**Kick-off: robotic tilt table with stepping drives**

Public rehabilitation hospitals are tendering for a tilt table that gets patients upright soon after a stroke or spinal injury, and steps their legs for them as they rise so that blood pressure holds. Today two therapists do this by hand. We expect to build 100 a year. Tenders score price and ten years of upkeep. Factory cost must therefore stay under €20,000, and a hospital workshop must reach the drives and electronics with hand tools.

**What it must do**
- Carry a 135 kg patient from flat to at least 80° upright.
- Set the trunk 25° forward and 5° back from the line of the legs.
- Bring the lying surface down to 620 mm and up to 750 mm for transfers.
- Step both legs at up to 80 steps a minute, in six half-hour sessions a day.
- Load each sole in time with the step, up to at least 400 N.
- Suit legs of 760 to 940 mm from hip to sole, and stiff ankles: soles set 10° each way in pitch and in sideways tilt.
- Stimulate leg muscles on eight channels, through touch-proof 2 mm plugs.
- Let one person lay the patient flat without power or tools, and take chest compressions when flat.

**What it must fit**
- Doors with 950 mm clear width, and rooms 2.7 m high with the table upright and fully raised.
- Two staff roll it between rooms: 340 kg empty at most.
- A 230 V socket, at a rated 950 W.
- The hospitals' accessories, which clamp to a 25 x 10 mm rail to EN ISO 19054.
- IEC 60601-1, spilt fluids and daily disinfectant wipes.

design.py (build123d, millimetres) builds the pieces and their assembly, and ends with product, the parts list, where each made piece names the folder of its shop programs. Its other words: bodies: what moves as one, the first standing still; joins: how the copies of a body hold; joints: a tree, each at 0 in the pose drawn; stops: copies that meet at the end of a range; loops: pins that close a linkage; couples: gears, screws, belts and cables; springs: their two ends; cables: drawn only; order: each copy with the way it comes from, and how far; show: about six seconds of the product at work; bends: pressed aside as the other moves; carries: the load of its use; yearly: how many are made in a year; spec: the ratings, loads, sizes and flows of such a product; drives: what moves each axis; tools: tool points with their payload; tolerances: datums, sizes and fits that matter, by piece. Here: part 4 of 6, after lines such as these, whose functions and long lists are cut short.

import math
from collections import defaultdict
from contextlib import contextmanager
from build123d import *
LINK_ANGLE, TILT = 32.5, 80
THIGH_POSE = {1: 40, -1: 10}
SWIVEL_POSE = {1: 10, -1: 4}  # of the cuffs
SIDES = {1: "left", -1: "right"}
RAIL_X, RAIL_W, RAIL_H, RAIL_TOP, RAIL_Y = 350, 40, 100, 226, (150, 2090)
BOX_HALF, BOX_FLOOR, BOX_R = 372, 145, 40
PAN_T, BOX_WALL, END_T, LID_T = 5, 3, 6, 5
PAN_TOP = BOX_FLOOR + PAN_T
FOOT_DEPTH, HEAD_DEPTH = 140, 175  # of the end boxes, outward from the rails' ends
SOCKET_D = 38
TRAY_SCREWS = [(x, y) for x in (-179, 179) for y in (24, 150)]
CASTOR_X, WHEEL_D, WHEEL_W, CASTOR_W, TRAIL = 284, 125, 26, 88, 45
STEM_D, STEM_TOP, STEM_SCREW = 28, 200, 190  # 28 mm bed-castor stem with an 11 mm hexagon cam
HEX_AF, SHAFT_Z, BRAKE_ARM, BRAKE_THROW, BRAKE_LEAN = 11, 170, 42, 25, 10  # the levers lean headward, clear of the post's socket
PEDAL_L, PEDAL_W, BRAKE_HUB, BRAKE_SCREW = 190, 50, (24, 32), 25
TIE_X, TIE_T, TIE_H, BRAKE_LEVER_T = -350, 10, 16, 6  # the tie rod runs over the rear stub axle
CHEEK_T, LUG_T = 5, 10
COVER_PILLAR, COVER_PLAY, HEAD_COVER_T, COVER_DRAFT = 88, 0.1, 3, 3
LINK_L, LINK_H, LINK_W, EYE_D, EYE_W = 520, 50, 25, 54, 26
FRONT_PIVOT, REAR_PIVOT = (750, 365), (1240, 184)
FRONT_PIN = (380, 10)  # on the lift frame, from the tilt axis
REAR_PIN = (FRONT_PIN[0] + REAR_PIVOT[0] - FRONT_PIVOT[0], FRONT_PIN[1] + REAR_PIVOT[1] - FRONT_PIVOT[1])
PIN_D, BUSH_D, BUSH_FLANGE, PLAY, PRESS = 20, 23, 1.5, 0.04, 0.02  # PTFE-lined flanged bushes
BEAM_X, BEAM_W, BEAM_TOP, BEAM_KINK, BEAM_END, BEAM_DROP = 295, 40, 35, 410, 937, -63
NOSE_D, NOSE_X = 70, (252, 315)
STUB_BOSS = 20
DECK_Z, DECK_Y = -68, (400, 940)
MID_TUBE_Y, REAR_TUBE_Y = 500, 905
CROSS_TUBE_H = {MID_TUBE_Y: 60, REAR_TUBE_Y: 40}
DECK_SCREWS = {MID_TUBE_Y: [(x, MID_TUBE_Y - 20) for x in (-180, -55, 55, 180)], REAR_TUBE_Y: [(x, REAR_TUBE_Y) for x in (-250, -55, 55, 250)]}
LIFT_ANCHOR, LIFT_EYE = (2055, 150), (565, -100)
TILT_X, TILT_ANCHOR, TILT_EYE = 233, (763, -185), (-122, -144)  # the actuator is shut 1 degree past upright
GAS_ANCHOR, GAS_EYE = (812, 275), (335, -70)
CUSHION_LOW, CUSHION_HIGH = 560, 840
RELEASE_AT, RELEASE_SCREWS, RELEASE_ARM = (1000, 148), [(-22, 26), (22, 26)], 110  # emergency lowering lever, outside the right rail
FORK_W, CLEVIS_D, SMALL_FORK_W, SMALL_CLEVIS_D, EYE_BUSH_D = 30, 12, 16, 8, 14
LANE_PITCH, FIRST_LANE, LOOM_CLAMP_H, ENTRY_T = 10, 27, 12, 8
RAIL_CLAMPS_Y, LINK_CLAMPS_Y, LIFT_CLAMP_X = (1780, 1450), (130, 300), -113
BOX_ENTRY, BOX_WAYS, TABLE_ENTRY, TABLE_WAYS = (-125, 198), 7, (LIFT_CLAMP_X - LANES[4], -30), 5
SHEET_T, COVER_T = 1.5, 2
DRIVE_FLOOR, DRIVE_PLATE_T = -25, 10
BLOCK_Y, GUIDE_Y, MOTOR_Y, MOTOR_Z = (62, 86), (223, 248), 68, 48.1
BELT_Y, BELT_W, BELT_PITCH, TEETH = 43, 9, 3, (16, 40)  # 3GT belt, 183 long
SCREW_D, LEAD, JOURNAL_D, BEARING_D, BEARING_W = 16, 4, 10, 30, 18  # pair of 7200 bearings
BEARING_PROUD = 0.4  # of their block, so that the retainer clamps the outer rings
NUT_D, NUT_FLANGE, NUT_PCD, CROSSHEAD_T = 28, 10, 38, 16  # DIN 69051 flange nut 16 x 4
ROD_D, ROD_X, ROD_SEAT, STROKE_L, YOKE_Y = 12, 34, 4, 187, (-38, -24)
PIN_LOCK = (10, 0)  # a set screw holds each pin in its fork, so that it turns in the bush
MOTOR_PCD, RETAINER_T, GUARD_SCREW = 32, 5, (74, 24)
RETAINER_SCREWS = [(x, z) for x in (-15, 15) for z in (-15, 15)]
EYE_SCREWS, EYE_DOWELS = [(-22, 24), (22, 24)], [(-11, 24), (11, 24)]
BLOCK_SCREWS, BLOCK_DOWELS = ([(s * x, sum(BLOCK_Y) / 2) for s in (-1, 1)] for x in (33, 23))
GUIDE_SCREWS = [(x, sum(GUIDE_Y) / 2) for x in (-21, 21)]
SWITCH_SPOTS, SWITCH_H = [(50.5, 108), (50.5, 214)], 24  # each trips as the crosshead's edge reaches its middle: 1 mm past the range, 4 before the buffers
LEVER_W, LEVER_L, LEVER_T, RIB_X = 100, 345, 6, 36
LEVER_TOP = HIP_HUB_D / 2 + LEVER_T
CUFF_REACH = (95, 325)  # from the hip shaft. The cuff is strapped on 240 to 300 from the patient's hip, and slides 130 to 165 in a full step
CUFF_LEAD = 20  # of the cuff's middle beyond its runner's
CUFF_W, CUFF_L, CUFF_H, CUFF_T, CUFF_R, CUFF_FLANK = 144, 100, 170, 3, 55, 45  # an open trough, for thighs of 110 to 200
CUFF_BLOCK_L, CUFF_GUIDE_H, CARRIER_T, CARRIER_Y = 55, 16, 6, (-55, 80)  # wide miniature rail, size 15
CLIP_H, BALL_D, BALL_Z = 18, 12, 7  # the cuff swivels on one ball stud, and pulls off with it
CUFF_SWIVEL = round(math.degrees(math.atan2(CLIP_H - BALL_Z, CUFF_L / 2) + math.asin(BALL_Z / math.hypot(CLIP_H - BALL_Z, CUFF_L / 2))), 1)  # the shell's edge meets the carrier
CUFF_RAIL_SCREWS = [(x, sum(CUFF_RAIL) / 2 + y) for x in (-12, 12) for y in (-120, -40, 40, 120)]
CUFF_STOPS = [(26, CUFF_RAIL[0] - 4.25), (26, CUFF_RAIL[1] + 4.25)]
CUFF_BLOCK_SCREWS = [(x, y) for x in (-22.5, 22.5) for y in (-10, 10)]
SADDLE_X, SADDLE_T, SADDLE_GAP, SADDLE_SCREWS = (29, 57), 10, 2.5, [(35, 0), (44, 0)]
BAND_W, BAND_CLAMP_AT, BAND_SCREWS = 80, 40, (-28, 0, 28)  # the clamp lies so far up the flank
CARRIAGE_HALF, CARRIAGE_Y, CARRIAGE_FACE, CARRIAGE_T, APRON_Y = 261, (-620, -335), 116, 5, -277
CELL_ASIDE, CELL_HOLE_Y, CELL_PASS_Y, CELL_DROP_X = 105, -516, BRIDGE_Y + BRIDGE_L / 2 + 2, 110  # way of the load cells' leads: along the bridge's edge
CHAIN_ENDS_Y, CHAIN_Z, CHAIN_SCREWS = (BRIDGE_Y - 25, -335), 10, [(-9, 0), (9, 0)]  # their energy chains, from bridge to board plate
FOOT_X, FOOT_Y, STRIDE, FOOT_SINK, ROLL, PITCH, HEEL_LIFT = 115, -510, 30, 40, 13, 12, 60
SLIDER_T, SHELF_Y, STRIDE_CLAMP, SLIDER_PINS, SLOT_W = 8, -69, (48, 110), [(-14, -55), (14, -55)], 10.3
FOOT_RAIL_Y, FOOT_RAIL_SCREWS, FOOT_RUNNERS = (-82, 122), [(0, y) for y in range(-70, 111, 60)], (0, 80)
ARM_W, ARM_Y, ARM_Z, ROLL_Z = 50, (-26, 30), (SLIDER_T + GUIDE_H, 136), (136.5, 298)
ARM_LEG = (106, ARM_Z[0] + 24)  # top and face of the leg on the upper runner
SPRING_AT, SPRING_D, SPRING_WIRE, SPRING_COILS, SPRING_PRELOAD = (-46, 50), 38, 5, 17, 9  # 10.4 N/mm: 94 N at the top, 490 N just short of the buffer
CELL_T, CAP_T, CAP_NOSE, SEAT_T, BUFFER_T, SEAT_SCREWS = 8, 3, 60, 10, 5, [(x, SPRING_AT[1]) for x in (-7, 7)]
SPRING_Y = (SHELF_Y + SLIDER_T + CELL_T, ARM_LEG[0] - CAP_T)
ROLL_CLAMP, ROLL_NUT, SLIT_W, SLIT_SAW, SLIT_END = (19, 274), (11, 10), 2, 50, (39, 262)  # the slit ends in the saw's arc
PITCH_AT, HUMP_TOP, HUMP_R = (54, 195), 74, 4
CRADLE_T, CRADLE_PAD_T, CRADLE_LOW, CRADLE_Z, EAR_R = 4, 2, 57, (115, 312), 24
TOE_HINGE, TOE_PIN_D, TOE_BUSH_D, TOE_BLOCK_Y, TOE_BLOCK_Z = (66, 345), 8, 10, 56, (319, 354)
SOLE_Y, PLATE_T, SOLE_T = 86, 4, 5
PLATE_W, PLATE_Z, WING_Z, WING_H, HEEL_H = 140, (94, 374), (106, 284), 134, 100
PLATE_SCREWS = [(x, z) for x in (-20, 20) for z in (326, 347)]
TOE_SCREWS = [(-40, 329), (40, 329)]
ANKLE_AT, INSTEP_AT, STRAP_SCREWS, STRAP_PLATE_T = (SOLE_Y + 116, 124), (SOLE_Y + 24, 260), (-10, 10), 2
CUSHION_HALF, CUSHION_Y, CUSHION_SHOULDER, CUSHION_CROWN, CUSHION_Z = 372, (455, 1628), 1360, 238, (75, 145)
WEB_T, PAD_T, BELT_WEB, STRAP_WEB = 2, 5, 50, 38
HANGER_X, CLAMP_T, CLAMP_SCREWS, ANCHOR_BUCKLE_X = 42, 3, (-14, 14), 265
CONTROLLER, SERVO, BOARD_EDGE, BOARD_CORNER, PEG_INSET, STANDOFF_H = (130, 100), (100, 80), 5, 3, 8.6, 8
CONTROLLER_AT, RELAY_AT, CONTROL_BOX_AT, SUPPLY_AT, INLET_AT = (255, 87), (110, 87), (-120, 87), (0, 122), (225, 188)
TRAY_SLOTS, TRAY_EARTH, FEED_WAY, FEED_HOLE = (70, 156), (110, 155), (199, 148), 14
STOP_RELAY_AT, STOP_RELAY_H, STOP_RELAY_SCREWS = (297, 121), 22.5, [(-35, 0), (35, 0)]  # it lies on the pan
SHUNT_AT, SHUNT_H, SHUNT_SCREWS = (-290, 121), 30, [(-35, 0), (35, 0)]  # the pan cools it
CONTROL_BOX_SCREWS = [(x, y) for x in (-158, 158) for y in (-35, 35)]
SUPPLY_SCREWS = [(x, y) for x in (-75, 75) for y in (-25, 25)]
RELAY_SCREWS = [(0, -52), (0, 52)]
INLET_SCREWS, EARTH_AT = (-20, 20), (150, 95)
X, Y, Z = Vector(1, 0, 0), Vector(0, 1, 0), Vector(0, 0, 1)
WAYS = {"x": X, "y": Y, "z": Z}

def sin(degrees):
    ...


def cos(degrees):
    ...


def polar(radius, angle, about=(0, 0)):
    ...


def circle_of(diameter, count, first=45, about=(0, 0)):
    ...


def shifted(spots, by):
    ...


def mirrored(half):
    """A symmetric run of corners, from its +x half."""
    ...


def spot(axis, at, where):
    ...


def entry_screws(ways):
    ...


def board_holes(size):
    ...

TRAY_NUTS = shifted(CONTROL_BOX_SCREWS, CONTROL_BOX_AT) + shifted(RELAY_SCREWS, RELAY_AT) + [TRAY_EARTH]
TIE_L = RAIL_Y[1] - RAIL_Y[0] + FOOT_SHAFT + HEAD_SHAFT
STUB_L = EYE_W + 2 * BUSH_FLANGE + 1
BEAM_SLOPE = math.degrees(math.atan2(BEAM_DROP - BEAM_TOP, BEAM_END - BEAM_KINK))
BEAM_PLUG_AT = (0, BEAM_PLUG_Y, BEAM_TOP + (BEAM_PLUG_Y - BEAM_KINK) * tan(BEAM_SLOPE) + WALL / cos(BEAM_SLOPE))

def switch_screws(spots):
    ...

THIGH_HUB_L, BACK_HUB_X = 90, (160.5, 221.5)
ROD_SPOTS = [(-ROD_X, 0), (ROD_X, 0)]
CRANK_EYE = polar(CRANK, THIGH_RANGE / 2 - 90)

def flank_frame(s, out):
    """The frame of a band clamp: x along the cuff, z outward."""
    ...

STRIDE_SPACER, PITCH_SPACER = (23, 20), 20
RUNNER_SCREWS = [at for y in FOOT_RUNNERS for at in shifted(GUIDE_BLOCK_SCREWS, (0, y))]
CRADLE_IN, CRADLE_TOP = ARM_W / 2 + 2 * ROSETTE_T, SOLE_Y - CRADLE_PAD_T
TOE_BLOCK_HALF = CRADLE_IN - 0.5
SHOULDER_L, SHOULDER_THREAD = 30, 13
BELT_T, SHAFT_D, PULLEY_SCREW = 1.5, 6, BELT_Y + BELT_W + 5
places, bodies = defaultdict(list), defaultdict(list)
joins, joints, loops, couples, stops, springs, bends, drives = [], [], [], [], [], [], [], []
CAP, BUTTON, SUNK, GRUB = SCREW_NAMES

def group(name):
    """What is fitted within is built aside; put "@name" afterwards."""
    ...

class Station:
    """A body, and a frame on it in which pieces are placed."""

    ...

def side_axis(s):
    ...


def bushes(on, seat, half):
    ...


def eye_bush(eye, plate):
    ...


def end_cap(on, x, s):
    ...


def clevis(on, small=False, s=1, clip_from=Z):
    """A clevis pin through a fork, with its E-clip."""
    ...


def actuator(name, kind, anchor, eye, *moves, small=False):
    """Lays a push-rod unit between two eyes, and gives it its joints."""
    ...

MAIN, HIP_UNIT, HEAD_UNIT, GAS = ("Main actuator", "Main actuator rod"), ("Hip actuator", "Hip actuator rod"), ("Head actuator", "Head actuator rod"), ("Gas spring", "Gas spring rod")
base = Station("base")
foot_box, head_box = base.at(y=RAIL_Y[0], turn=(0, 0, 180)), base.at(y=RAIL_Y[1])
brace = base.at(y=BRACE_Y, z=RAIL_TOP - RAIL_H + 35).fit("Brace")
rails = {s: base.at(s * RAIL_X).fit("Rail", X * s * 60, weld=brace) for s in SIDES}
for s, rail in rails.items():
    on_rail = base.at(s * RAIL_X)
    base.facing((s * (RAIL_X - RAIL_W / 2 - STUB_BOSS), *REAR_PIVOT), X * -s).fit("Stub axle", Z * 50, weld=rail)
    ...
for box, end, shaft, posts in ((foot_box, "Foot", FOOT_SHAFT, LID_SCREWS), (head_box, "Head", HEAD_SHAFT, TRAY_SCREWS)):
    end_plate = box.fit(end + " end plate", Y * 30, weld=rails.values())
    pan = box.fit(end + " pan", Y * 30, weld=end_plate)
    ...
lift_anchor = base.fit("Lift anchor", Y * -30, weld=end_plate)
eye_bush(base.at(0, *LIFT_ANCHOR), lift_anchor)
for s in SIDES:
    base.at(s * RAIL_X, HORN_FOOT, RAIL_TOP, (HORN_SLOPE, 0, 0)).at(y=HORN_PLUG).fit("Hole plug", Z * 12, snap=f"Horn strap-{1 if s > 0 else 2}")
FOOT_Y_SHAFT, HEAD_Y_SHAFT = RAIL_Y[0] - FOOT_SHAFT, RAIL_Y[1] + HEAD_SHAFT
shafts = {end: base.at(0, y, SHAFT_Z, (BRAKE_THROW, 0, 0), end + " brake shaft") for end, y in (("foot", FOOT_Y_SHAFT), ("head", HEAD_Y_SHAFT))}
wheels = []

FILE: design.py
for (end, shaft), y in zip(shafts.items(), (FOOT_Y_SHAFT, HEAD_Y_SHAFT)):
    for s, side in SIDES.items():
        stem = base.at(s * CASTOR_X, y)
        swivel = stem.at(body=f"{end} {side} castor")
        wheel = swivel.at(0, -TRAIL, WHEEL_D / 2, body=f"{end} {side} wheel")
        unit = [stem.lay("Castor stem"), shaft.facing(X * s * CASTOR_X, X).lay("Castor cam"), swivel.lay("Castor body"), wheel.facing((0, 0, 0), X).lay("Castor wheel")]
        unit += [wheel.facing(X * t * (CASTOR_W / 2 - WHEEL_W), X * t).lay("Castor tyre") for t in SIDES]
        stem.put(unit, Z * -80)
        stem.screws(CAP, 6, 20, side_axis(-s), -s * SOCKET_D / 2, [(0, STEM_SCREW)])
        swivel.joint(f"{end} {side} swivel", base, Z)
        wheel.joint(f"{end} {side} wheel", swivel)
        wheels.append([f"{end} {side} wheel", unit[-1]])


def brake_hub(shaft, x, s):
    return shaft.facing(X * x, X * s, Y * s)


HUB_IN = BOX_HALF - BOX_WALL - 0.5
hubs = []
for end, shaft in shafts.items():
    with group(end + " brake lever") as lever:
        hubs.append(brake_hub(shaft, -HUB_IN, 1))
        hub = hubs[-1].fit("Brake hub")
        shaft.at(TIE_X - (TIE_T + BRAKE_LEVER_T) / 2 - 0.1, turn=(-BRAKE_LEAN, 0, 0)).fit("Brake lever", X * 40, weld=hub)
    base.put(lever, Z * 90)
    if end == "head":
        hubs.append(brake_hub(shaft, HUB_IN, -1))
        hubs[-1].lay("Brake hub")
        base.put(bodies[shaft.body][-1], Z * 90)
    shaft.facing((0, 0, 0), X).fit("Pedal shaft" if end == "foot" else "Brake shaft", Z * 820)
for s in SIDES:
    with group(SIDES[s] + " pedal") as pedal:
        hubs.append(brake_hub(shafts["foot"], s * (BOX_HALF + 1), s).at(turn=(0, 0, 180)))
        hub = hubs[-1].fit("Brake hub")
        shafts["foot"].at(s * (BOX_HALF + 3 + PEDAL_W / 2), 15, BRAKE_HUB[0] / 2).fit("Pedal", Z * 20, weld=hub)
    base.put(pedal, X * s * 40)
for hub in hubs:
    hub.screws(GRUB, 6, 6, "y", HEX_AF / 2 + 6, [(0, BRAKE_SCREW)])
tie = base.at(TIE_X, *polar(BRAKE_ARM, 90 + BRAKE_THROW - BRAKE_LEAN, (FOOT_Y_SHAFT, SHAFT_Z)), body="tie rod")
tie.fit("Tie rod", Y * 2200)
for y in (0, TIE_L):
    clevis(tie.at(-BRAKE_LEVER_T / 2, y), small=True)
shafts["foot"].joint("brake", base, range=[-2 * BRAKE_THROW, 0], holds_by=["Castor cam-1", "Castor stem-1"])
shafts["head"].joint("head brake shaft", base)
tie.joint("tie rod", shafts["foot"])
tie.at(y=TIE_L).loop(shafts["head"])

# ---------------------------------------------------------------- supply and controls in the head-end box
head_box.at(*SUPPLY_AT, PAN_TOP).fit("Power supply", Z * 90)
head_box.screws(BUTTON, 4, 10, "-z", BOX_FLOOR, shifted(SUPPLY_SCREWS, SUPPLY_AT))
head_box.at(*STOP_RELAY_AT, PAN_TOP).fit("Stop relay", Z * 90)
head_box.screws(BUTTON, 4, 10, "-z", BOX_FLOOR, shifted(STOP_RELAY_SCREWS, STOP_RELAY_AT))
head_box.at(*SHUNT_AT, PAN_TOP).fit("Shunt regulator", Z * 90)
head_box.screws(BUTTON, 4, 10, "-z", BOX_FLOOR, shifted(SHUNT_SCREWS, SHUNT_AT))
head_box.facing((INLET_AT[0], HEAD_DEPTH, INLET_AT[1]), Y, -X).fit("Mains inlet", Z * 50)
head_box.screws(BUTTON, 3, 6, "y", HEAD_DEPTH + 3, [(INLET_AT[0] + u, INLET_AT[1]) for u in INLET_SCREWS])
head_box.at(*EARTH_AT, PAN_TOP).fit("Earth tag", Z * 90)
head_box.screws(BUTTON, 5, 6, "z", PAN_TOP + 1, [EARTH_AT])


def cable_entry(wall, piece, ways):
    wall.fit(piece, Z * 12)
    wall.screws(BUTTON, 4, 12, "z", ENTRY_T, entry_screws(ways))


cable_entry(head_box.facing((BOX_ENTRY[0], 0, BOX_ENTRY[1]), -Y, X), "Box cable entry", BOX_WAYS)


def clinch_nuts(face, sheet, spots):
    """Nuts on the face z = 0 of a sheet that lies below it."""
    face.put([face.at(*at).lay("Clinch nut", press=sheet) for at in spots], Z * 8)


def rivet_nuts(on, tube, axis, at, spots):
    out = WAYS[axis[-1]] * (-1 if axis[0] == "-" else 1)
    on.put([on.facing(spot(axis[-1], at, where), out).lay("Rivet nut", crimp=tube) for where in spots], out * 12)


def loom_clamp(on, tube, where, toward):
    """A clamp under a tube, reaching toward the robot's middle or its side."""
    face = on.facing(where, -Z, toward)
    rivet_nuts(face, tube, "z", 0, [(0, 0)])
    face.fit("Loom clamp", Z * 10)
    face.screws(BUTTON, 5, 20, "z", LOOM_CLAMP_H)


for y in RAIL_CLAMPS_Y:
    loom_clamp(base, rails[-1], (-RAIL_X, y, RAIL_TOP - RAIL_H), X)


def earth_tag(plate, where):
    plate.at(*where, 2).fit("Small earth tag", Z * 10)
    plate.screws(BUTTON, 4, 8, "z", 3, [where])


def board_on(plate, sheet, piece, size):
    """A board on four clinch standoffs; the plate's frame has z = 0 on the sheet's far face."""
    plate.put([plate.at(*at).lay("Standoff", press=sheet) for at in board_holes(size)], Z * -12)
    plate.at(z=STANDOFF_H).fit(piece, Z * 30)
    plate.screws(BUTTON, 3, 6, "z", STANDOFF_H + 1.6, board_holes(size))


tray = head_box.at(z=RAIL_TOP)
with group("electronics tray") as loaded_tray:
    sheet = tray.fit("Tray")
    clinch_nuts(tray.at(turn=(180, 0, 0)), sheet, [(x, -y) for x, y in TRAY_NUTS])
    earth_tag(tray, TRAY_EARTH)
    tray.at(*FEED_WAY).fit("Tray grommet", Z * 10, snap=sheet)
    board_on(tray.at(*CONTROLLER_AT), sheet, "Controller board", CONTROLLER)
    for piece, where, spots in (("Control box", CONTROL_BOX_AT, CONTROL_BOX_SCREWS), ("Safety relay", RELAY_AT, RELAY_SCREWS)):
        tray.at(*where, 2).fit(piece, Z * 20)
        tray.screws(BUTTON, 4, 10, "z", 6, shifted(spots, where))
tray.put(loaded_tray, Z * 30)
tray.screws(BUTTON, 5, 12, "z", 2, TRAY_SCREWS[::2])
tray.put([tray.at(*at, 2).lay("Cover pillar") for at in TRAY_SCREWS[1::2]], Z * 100)
tray.at(z=COVER_PLAY).fit("Head cover", Z * 100)
tray.put([tray.at(*at, 2 + COVER_PILLAR).lay("Large washer") for at in TRAY_SCREWS[1::2]], Z * 10)
tray.screws(BUTTON, 5, 12, "z", 2 + COVER_PILLAR + 1.2, TRAY_SCREWS[1::2])


# ---------------------------------------------------------------- lift
def link(on, front, looms=False):
    with group(on.body) as built:
        bar = on.fit("Link")
        eyes = [on.facing((-EYE_W / 2, y, 0), X).fit("Link eye", Z * 30, weld=bar) for y in (0, LINK_L)]
        if front:
            on.fit("Gas spring lug", Z * -20, weld=bar)
        for eye, y in zip(eyes, (0, LINK_L)):
            bushes(on.at(y=y), eye, EYE_W / 2)
        for y in LINK_CLAMPS_Y if looms else ():
            loom_clamp(on, bar, (0, y, -LINK_H / 2), X)
    return built


front_links = {s: base.at(s * RAIL_X, *FRONT_PIVOT, (LINK_ANGLE, 0, 0), side + " front link") for s, side in SIDES.items()}
rear_links = {s: base.at(s * BEAM_X, *REAR_PIVOT, (LINK_ANGLE, 0, 0), side + " rear link") for s, side in SIDES.items()}
TILT_AXIS = (FRONT_PIVOT[0] + LINK_L * cos(LINK_ANGLE) - FRONT_PIN[0], FRONT_PIVOT[1] + LINK_L * sin(LINK_ANGLE) - FRONT_PIN[1])
lift = base.at(0, *TILT_AXIS, body="lift frame")


def lift_to(height):
    """The links' turn that puts the flat cushion at this height."""
    return round(math.degrees(math.asin((height - CUSHION_Z[1] + FRONT_PIN[1] - FRONT_PIVOT[1]) / LINK_L)) - LINK_ANGLE, 1)


for s, on in rear_links.items():
    on.put(link(on, False, looms=s < 0), X * -s * 40)
    end_cap(base.at(s * BEAM_X, *REAR_PIVOT), -s * STUB_L / 2, -s)
with group("lift frame") as lift_frame:
    rear_tube = lift.at(0, REAR_TUBE_Y, DECK_Z).fit("Rear tube")
    tilt_anchors = {s: lift.at(s * TILT_X).fit("Tilt anchor", Y * -200, weld=rear_tube) for s in SIDES}
    middle_tube = None
    for s in SIDES:
        beam = lift.at(s * BEAM_X)
        inner = beam.at(-s * (BEAM_W - CHEEK_T) / 2).fit("Inner cheek", X * s * 20, weld=[rear_tube, middle_tube] if middle_tube else rear_tube)
        if not middle_tube:
            middle_tube = lift.at(0, MID_TUBE_Y, DECK_Z).fit("Middle tube", X * -20, weld=inner)
            lift_lug = lift.fit("Lift lug", Y * 20, weld=middle_tube)
        nose = lift.facing(X * s * NOSE_X[0], X * s).fit("Nose", Z * 70, weld=inner)
        outer = beam.at(s * (BEAM_W - CHEEK_T) / 2).fit("Outer cheek", X * s * 20, weld=nose)
        beam.fit("Beam strap", Z * 60, weld=[inner, outer, nose])
        lift.facing((s * (BEAM_X + BEAM_W / 2 + STUB_BOSS), *FRONT_PIN), X * s).fit("Stub axle", Z * 50, weld=[inner, outer])
    for tube_name, row in ((middle_tube, MID_TUBE_Y), (rear_tube, REAR_TUBE_Y)):
        rivet_nuts(lift, tube_name, "z", DECK_Z, DECK_SCREWS[row])
        loom_clamp(lift, tube_name, (LIFT_CLAMP_X, row, DECK_Z - CROSS_TUBE_H[row]), -X)
    for k, s in enumerate(SIDES, 1):
        lift.at(s * BEAM_X).at(*BEAM_PLUG_AT, (BEAM_SLOPE, 0, 0)).fit("Beam plug", Z * 8, press=f"Beam strap-{k}")
        bushes(lift.at(s * sum(NOSE_X) / 2), f"Nose-{k}", (NOSE_X[1] - NOSE_X[0]) / 2)
        eye_bush(lift.at(s * TILT_X, *TILT_ANCHOR), tilt_anchors[s])
    eye_bush(lift.at(0, *LIFT_EYE), lift_lug)
    for s, on in front_links.items():
        on.put(link(on, True), X * s * 40)
        end_cap(lift.at(s * RAIL_X, *FRONT_PIN), s * STUB_L / 2, s)
lift.put(lift_frame, Z * 500)
for s in SIDES:
    for on in (base.at(s * RAIL_X, *FRONT_PIVOT), lift.at(s * BEAM_X, *REAR_PIN)):
        on.facing(X * s * RAIL_W / 2, X * -s).fit("Link pin", Z * -46)
        end_cap(on, -s * RAIL_W / 2, -s)
front_links[1].joint("lift", base, range=[lift_to(CUSHION_LOW), lift_to(CUSHION_HIGH)])
lift.at(RAIL_X, *FRONT_PIN).joint("lift frame", front_links[1])
for on in (front_links[-1], *rear_links.values()):
    on.joint(on.body, base)
    on.at(y=LINK_L).loop(lift)
for s, side in SIDES.items():
    case, rod, _ = actuator(side + " gas spring", GAS, base.at(s * RAIL_X, *GAS_ANCHOR), front_links[s].at(0, *GAS_EYE), Z * -30, X * s * 60, small=True)
    for on in (case, rod):
        clevis(on, small=True, s=s, clip_from=-Z if on is rod else Z)
lift_case, rod, lift_unit = actuator("lift actuator", MAIN, base.at(0, *LIFT_ANCHOR), lift.at(0, *LIFT_EYE), Z * 300)
for on in (lift_case, rod):
    clevis(on, clip_from=Z if on is rod else -Z)
release = base.facing((-RAIL_X - RAIL_W / 2, *RELEASE_AT), -X, -Y)
release_lever = release.at(body="release lever")
rivet_nuts(release, rails[-1], "z", 0, RELEASE_SCREWS)
release.put([release.lay("Release bracket"), release_lever.lay("Release lever")], Z * 20)
release.screws(BUTTON, 5, 12, "z", 3, RELEASE_SCREWS)
release_lever.joint("emergency release", base, Z, range=[0, 20], holds_by="hand")
deck = lift.at(z=DECK_Z).fit("Deck", Z * 150)
lift.screws(BUTTON, 5, 12, "z", DECK_Z + COVER_T, sum(DECK_SCREWS.values(), []))

# ---------------------------------------------------------------- table
table = lift.at(turn=(TILT, 0, 0), body="table")
table.joint("tilt", lift, range=[-TILT, 90 - TILT])
carriage, back = table.at(body="carriage"), table.at(body="back")
head = table.at(body="head panel")


def belt_stage(on, name, screw_kind, nut_on, carrier, with_nut):
    """Bearing block, motor, belt and feed screw; with_nut fits what the nut carries."""
    spindle, motor_at = on.at(body=name + " screw"), on.at(0, MOTOR_Y, MOTOR_Z)
    turning = motor_at.at(body=name + " rotor")
    with group(name + " spindle") as built:
        screw, nut = spindle.lay(screw_kind + " screw"), nut_on.lay(screw_kind + " nut")
        on.put([screw, nut])
        nut_on.fit(carrier, Y * 300)
        nut_on.screws(CAP, 5, 20, "-y", -NUT_FLANGE, circle_of(NUT_PCD, 4))
        with_nut()
    block = on.fit("Bearing block")
    on.put([on.at(*at, DRIVE_FLOOR - 8).lay("Dowel 5x16", press=block) for at in BLOCK_DOWELS], Z * -12)
    rings = [body.facing(Y * BLOCK_Y[0], Y).lay(piece) for body, piece in ((on, "Bearing outer ring"), (spindle, "Bearing inner ring"))]
    on.put(rings, Y * -25)
    on.fit("Bearing retainer", Y * -10)
    on.screws(BUTTON, 4, 16, "-y", BLOCK_Y[0] - RETAINER_T, RETAINER_SCREWS)
    kinds = ("Motor", "Motor rotor") if screw_kind == "Ball" else ("Gear motor", "Gear motor shaft")
    unit = [motor_at.lay(kinds[0]), turning.lay(kinds[1])]
    on.put(unit, Y * 50)
    on.screws(CAP, 3, 12, "-y", BLOCK_Y[0] + BEARING_PROUD, circle_of(MOTOR_PCD, 4, about=(0, MOTOR_Z)))
    on.put(built, Y * 190)
    small = turning.at(y=-MOTOR_Y).fit("Motor pulley", Y * -25)
    turning.screws(GRUB, 3, 4, "z", SHAFT_D / 2 + 3.5, [(0, PULLEY_SCREW - MOTOR_Y)])
    large = spindle.fit("Screw pulley", Y * -35)
    spindle.facing(Y * (BELT_Y - 2), -Y).fit("Lock nut", Z * 10)
    belt = on.lay("Toothed belt")
    on.put(belt, in_place="wound")  # laid round both pulleys and slid on with them
    on.fit("Belt guard", Y * -50)
    for s in SIDES:
        on.screws(BUTTON, 4, 8, side_axis(s), s * (25 + SHEET_T), [GUARD_SCREW])
    spindle.joint(name + " screw", on, Y)
    turning.joint(name + " rotor", on, Y)
    couples.append({"follows": name + " screw", "drive": name + (" stroke" if screw_kind == "Ball" else ""), "ratio": (-360 if screw_kind == "Ball" else 360) / LEAD, "between": [screw, nut], "unit": True})
    couples.append({"follows": name + " rotor", "drive": name + " screw", "between": [small, large], "belt": belt})
    return unit


def lock_pin(eye, side):
    eye.screws(GRUB, 4, 6, "z" if side > 0 else "-z", side * ((CLEVIS_D - PLAY) / 2 + 6), [PIN_LOCK])


def thigh_drive(name, s, swing, length):
    slide = swing.at(y=length - STROKE_L, body=name + " crosshead")
    yoke, guide_rods = slide.at(y=STROKE_L), []

    def rods():
        guide_rods.extend(slide.facing((x, CROSSHEAD_T - ROD_SEAT, 0), Y).lay("Guide rod") for x, _ in ROD_SPOTS)
        slide.put(guide_rods, Y * 10)
        slide.screws(CAP, 6, 25, "-y", 0, ROD_SPOTS)
        slide.put([slide.facing((x, CROSSHEAD_T, 0), Y).lay("Stroke buffer", press=rod) for (x, _), rod in zip(ROD_SPOTS, guide_rods)], Y * 150)

    with group(name + " drive") as built:
        unit = belt_stage(swing, name, "Ball", slide, "Crosshead", rods)
        swing.fit("Drive plate", Z * -10)
        swing.screws(CAP, 6, 20, "-z", DRIVE_FLOOR - DRIVE_PLATE_T, BLOCK_SCREWS)
        with group(name + " guide") as guide:
            block = swing.fit("Guide block")
            swing.put([swing.facing((x, GUIDE_Y[0], 0), Y).lay("Guide bush", press=block) for x, _ in ROD_SPOTS], Y * 40)
        swing.put(guide, Y * 140)
        with group(name + " eye") as pinned:
            eye = swing.fit("Drive eye")
            swing.put([swing.at(*at, DRIVE_FLOOR - 8).lay("Dowel 5x16", press=eye) for at in EYE_DOWELS], Z * -12)
        swing.put(pinned, Z * 110)
        swing.screws(CAP, 6, 20, "-z", DRIVE_FLOOR - DRIVE_PLATE_T, GUIDE_SCREWS + EYE_SCREWS)
        yoke.put([yoke.facing((x, YOKE_Y[0] - 5, 0), Y).lay("Stroke buffer", press=rod) for (x, _), rod in zip(ROD_SPOTS, guide_rods)], Y * 15)
        yoke.fit("Yoke", Y * 10)
        yoke.screws(CAP, 6, 20, "y", YOKE_Y[1], ROD_SPOTS)
        swing.put([swing.at(*at, DRIVE_FLOOR).lay("Limit switch") for at in SWITCH_SPOTS], Z * 60)
        swing.screws(CAP, 3, 30, "z", DRIVE_FLOOR + SWITCH_H, switch_screws(SWITCH_SPOTS))
    swing.put(built, Y * 35, Z * -150)
    clevis(swing, s=s)
    lock_pin(swing, 1)
    swing.joint(name + " drive", table)
    slide.joint(name + " stroke", swing, Y, "slide")
    return swing, yoke, unit


def thigh_lever(name, s, lever):
    cuff, travel = lever.at(0, CUFF_LEAD - CUFF_REACH[1], LEVER_TOP, body=name + " cuff"), [0, CUFF_REACH[1] - CUFF_REACH[0]]
    with group(name + " lever") as built:
        hub = lever.facing((0, 0, 0), X).fit("Thigh hub")
        crank = lever.fit("Thigh crank", X * 70, weld=hub)
        ribs = [lever.at(s * RIB_X).fit("Thigh rib", Y * -30, weld=hub) for s in SIDES]
        lever.fit("Thigh lever", Z * 10, weld=[hub, crank, *ribs])
        bushes(lever, hub, THIGH_HUB_L / 2)
        eye_bush(lever.at(0, *CRANK_EYE), crank)
        guide = [lever.at(z=LEVER_TOP).lay("Cuff rail"), cuff.lay("Cuff runner")]
        lever.put(guide, Z * 20)
        lever.screws(BUTTON, 4, 12, "-z", LEVER_TOP - LEVER_T, CUFF_RAIL_SCREWS)
        ends = lever.screws(CAP, 5, 6, "z", LEVER_TOP, CUFF_STOPS)
        carrier = cuff.at(0, -CUFF_LEAD, CUFF_GUIDE_H)
        with group(name + " carrier") as saddled:
            carrier.fit("Cuff carrier")
            carrier.put([carrier.at(z=CARRIER_T, turn=(0, 0, 90 - 90 * s)).lay("Cuff saddle") for s in SIDES], Z * 10)
            carrier.screws(BUTTON, 4, 12, "-z", 0, mirrored(SADDLE_SCREWS))
        carrier.put(saddled, Z * 10)
        carrier.screws(BUTTON, 4, 10, "z", CARRIER_T, shifted(CUFF_BLOCK_SCREWS, (0, CUFF_LEAD)))
    cuff.joint(name + " cuff", lever, Y, "slide", range=travel, after={name: -THIGH_POSE[s]}, holds_by="load")  # it comes nearest the hip when the lever is down
    stops.extend({"joint": name + " cuff", "at": at, "between": [guide[1], end]} for at, end in zip(travel, ends))
    return built, carrier


def fit_closure(on, name, strap, move):
    """A strap with its loop tape, and the tongue with its hook tape that closes over it."""
    for piece, tape, way in ((f"{name} {strap}", "loop", 1), (name + " tongue", "hook", -1)):
        with group(f"{piece} {len(places[piece]) + 1}".lower()) as built:
            half = on.fit(piece)
            on.fit(f"{name} {tape} tape", Z * way * 70, sew=half)
        on.put(built, move)


def fit_cuff(s, carrier):
    name, swivel = carrier.body, SWIVEL_POSE[s]
    ball = carrier.at(z=CARRIER_T + BALL_Z, turn=(swivel, 0, 0), body=name + " shell")
    on = ball.at(z=CLIP_H - BALL_Z, turn=(0, 0, 90 - 90 * s))
    with group(name) as built:
        clip = [carrier.at(z=CARRIER_T).lay("Cuff socket"), on.at(z=-CLIP_H).lay("Cuff stud")]
        on.put(clip)
        shell = on.fit("Cuff shell", Z * 15)
        on.screws(SUNK, 4, 10, "z", CUFF_T)
        on.fit("Cuff pad", Z * 60, glue=shell)
        fit_closure(on, "Cuff", "band", Y * 110)
        for t in SIDES:
            clamp = Station(on.body, on.frame * flank_frame(t, CUFF_T / 2 + WEB_T).location)
            clamp.fit("Band clamp", Z * 10)
            clamp.screws(BUTTON, 4, 8, "z", CLAMP_T, [(u, 0) for u in BAND_SCREWS])
    carrier.put(built, Z * 40)
    travel = [-CUFF_SWIVEL - swivel, CUFF_SWIVEL - swivel]
    ball.joint(name + " swivel", carrier, kind="ball", range={"turn": travel, "tilt": [-1, 1], "lean": [-1, 1]}, holds_by=clip)  # the saddle keeps it from rolling
    stops.extend({"joint": name + " swivel.turn", "at": at, "between": [shell, plate]} for at in travel for plate in bodies[name] if plate.startswith("Cuff carrier"))


def foot_slide(s, side):
    """The stride clamp, and the arm that sinks against its spring."""
    slider = carriage.at(s * FOOT_X, FOOT_Y, CARRIAGE_FACE, body=side + " slider")
    arm = slider.at(body=side + " foot arm")
    with group(side + " slide") as built:
        bracket = slider.fit("Slider")
        slider.put([slider.at(*at, SLIDER_T - 14).lay("Dowel 10x14", press=bracket) for at in SLIDER_PINS], Z * -10)
        slider.put([slider.at(z=SLIDER_T).lay("Foot rail"), *(arm.at(0, y, SLIDER_T).lay("Guide runner") for y in FOOT_RUNNERS)], Z * 70)
        slider.screws(SUNK, 6, 16, "-z", 0, FOOT_RAIL_SCREWS)
    slider.put(built, Z * 15)
    clamp = slider.at(*STRIDE_CLAMP)
    clamp.at(z=-CARRIAGE_T).fit("Slot nut", Z * -10)
    clamp.at(z=SLIDER_T).fit("Stride spacer", Z * 10)
    clamp.at(z=SLIDER_T + STRIDE_SPACER[0]).fit("Stride lever", Z * 45)
    slider.joint(side + " stride", carriage, X * s, "slide", range=[-STRIDE, STRIDE], holds_by=[bracket, "Carriage-1"])
    with group(side + " foot arm") as built:
        block = arm.fit("Foot arm")
        spigot = arm.at(z=ARM_Z[1]).fit("Spigot", Z * 50, press=block)
    arm.put(built, Z * 40)
    arm.screws(CAP, 5, 30, "z", ARM_LEG[1], RUNNER_SCREWS)

    def in_line(on, y, way=Y):
        return on.facing(spot("y", y, SPRING_AT), way)

    seat_top = ARM_LEG[0] + SEAT_T
    in_line(slider, SHELF_Y + SLIDER_T).fit("Load cell", Z * 10)
    landing = in_line(slider, SPRING_Y[0]).fit("Sink buffer", Z * 10)
    spring = in_line(slider, SPRING_Y[0]).fit("Foot spring", Z * 70)
    cap = in_line(arm, SPRING_Y[1]).fit("Spring cap", Z * 70)
    seat = arm.at(y=ARM_LEG[0]).fit("Spring seat", Y * 15)
    arm.screws(CAP, 6, 20, "y", seat_top, SEAT_SCREWS)
    buffer = in_line(slider, seat_top).fit("Foot buffer", Z * 10)
    slider.screws(CAP, 8, 200, "y", seat_top + BUFFER_T, [SPRING_AT])
    in_line(slider, SHELF_Y, -Y).fit("Jam nut", Z * 15)
    arm.joint(side + " foot spring", slider, -Y, "slide", range=[0, FOOT_SINK], holds_by="load")
    springs.append({"copy": spring, "from": [slider.body, slider.point(*spot("y", SPRING_Y[0], SPRING_AT))], "to": [arm.body, slider.point(*spot("y", SPRING_Y[1], SPRING_AT))]})
    stops.extend([{"joint": side + " foot spring", "at": 0, "between": [seat, buffer]}, {"joint": side + " foot spring", "at": FOOT_SINK, "between": [cap, landing]}])
    return slider, arm, spigot

def foot_unit(s, side):
    slider, arm, spigot = foot_slide(s, side)
    roll = arm.at(body=side + " roll block")
    pitch = roll.at(body=side + " cradle")
    plate = pitch.at(body=side + " footplate")
    half, top = ARM_W / 2, SOLE_Y + PLATE_T
    with group(side + " roll block") as built:
        roller = roll.fit("Roll block")
        roll.facing((-s * (half - ROLL_NUT[1]), *ROLL_CLAMP), X * -s).fit("Press nut", Z * 14, press=roller)
        fixed_teeth = roll.facing((s * half, *PITCH_AT), X * s).fit("Rosette", Z * 8, press=roller)
        roll.at(z=ROLL_Z[1]).fit("Block plug", Z * 8, press=roller)
    roll.put(built, Z * 170)
    lever = roll.facing((s * half, *ROLL_CLAMP), X * s, -Z if s > 0 else -Y).fit("Roll lever", Z * 55)
    roll.joint(side + " foot roll", arm, Z, range=[-ROLL, ROLL], holds_by=[roller, spigot])
    stops.extend({"joint": side + " foot roll", "at": at, "between": [lever, spigot]} for at in (-ROLL, ROLL))
    with group(side + " cradle") as built:
        cradle = pitch.fit("Cradle")
        teeth = pitch.facing((s * CRADLE_IN, *PITCH_AT), X * -s).fit("Rosette", Z * 8, press=cradle)
        rest = pitch.fit("Cradle pad", Y * 10, glue=cradle)
    pitch.put(built, Y * 60)
    roll.facing((-s * (half + SHOULDER_L), *PITCH_AT), X * -s).fit("Shoulder screw", Z * 45)
    ear = roll.facing((s * (CRADLE_IN + CRADLE_T), *PITCH_AT), X * s, Z * -s)
    ear.fit("Pitch spacer", Z * 10)
    ear.at(z=PITCH_SPACER).fit("Pitch lever", Z * 68)
    pitch.at(0, *PITCH_AT).joint(side + " foot pitch", roll, range=[-PITCH, PITCH], holds_by=[teeth, fixed_teeth])
    stops.extend({"joint": side + " foot pitch", "at": at, "between": [cradle, roller]} for at in (-PITCH, PITCH))
    with group(side + " footplate") as built:
        block = plate.fit("Toe block")
        for t in SIDES:
            plate.facing((t * TOE_BLOCK_HALF, *TOE_HINGE), X * -t).fit("Toe bush", Z * -14, press=block)
        footplate = plate.fit("Footplate", Y * 10)
        plate.screws(SUNK, 4, 12, "y", top, PLATE_SCREWS)
        plate.at(y=top).fit("Sole", Y * 150, glue=footplate)
        plate.screws(BUTTON, 5, 16, "y", top + SOLE_T, TOE_SCREWS)
        plate.at(0, top + SOLE_T, PLATE_Z[0] + PLATE_T).fit("Heel pad", Y * 130, glue=footplate)
        for name, on in (("Instep", plate.at(0, *INSTEP_AT, (-90, 0, 90 - 90 * s))), ("Ankle", plate.at(0, *ANKLE_AT, (0, 0, 90 - 90 * s)))):
            fit_closure(on, name, "strap", Z * 130)
            for t in SIDES:
                clamp = on.facing(X * t * (PLATE_W / 2 + WEB_T), X * t)
                clamp.fit("Strap plate", Z * 10)
                clamp.screws(BUTTON, 4, 8, "z", STRAP_PLATE_T, [(u, 0) for u in STRAP_SCREWS])
    plate.put(built, Y * 40)
    pitch.facing((s * (CRADLE_IN + CRADLE_T), *TOE_HINGE), X * -s).fit("Dowel 8x100", Z * -105, press=cradle)
    plate.at(0, *TOE_HINGE).joint(side + " heel lift", pitch, range=[0, HEEL_LIFT], holds_by="load")
    stops.extend({"joint": side + " heel lift", "at": at, "between": [footplate, end]} for at, end in ((0, rest), (HEEL_LIFT, cradle)))
    return slider


def chain_brackets(on, y, z, way):
    for s in SIDES:
        foot = on.facing((s * CELL_DROP_X, y, z), way)
        foot.fit("Chain bracket", Z * 10)
        foot.screws(BUTTON, 3, 6, "z", 3, CHAIN_SCREWS)


sliders, swings, thigh_units, carriers = {}, {}, {}, {}
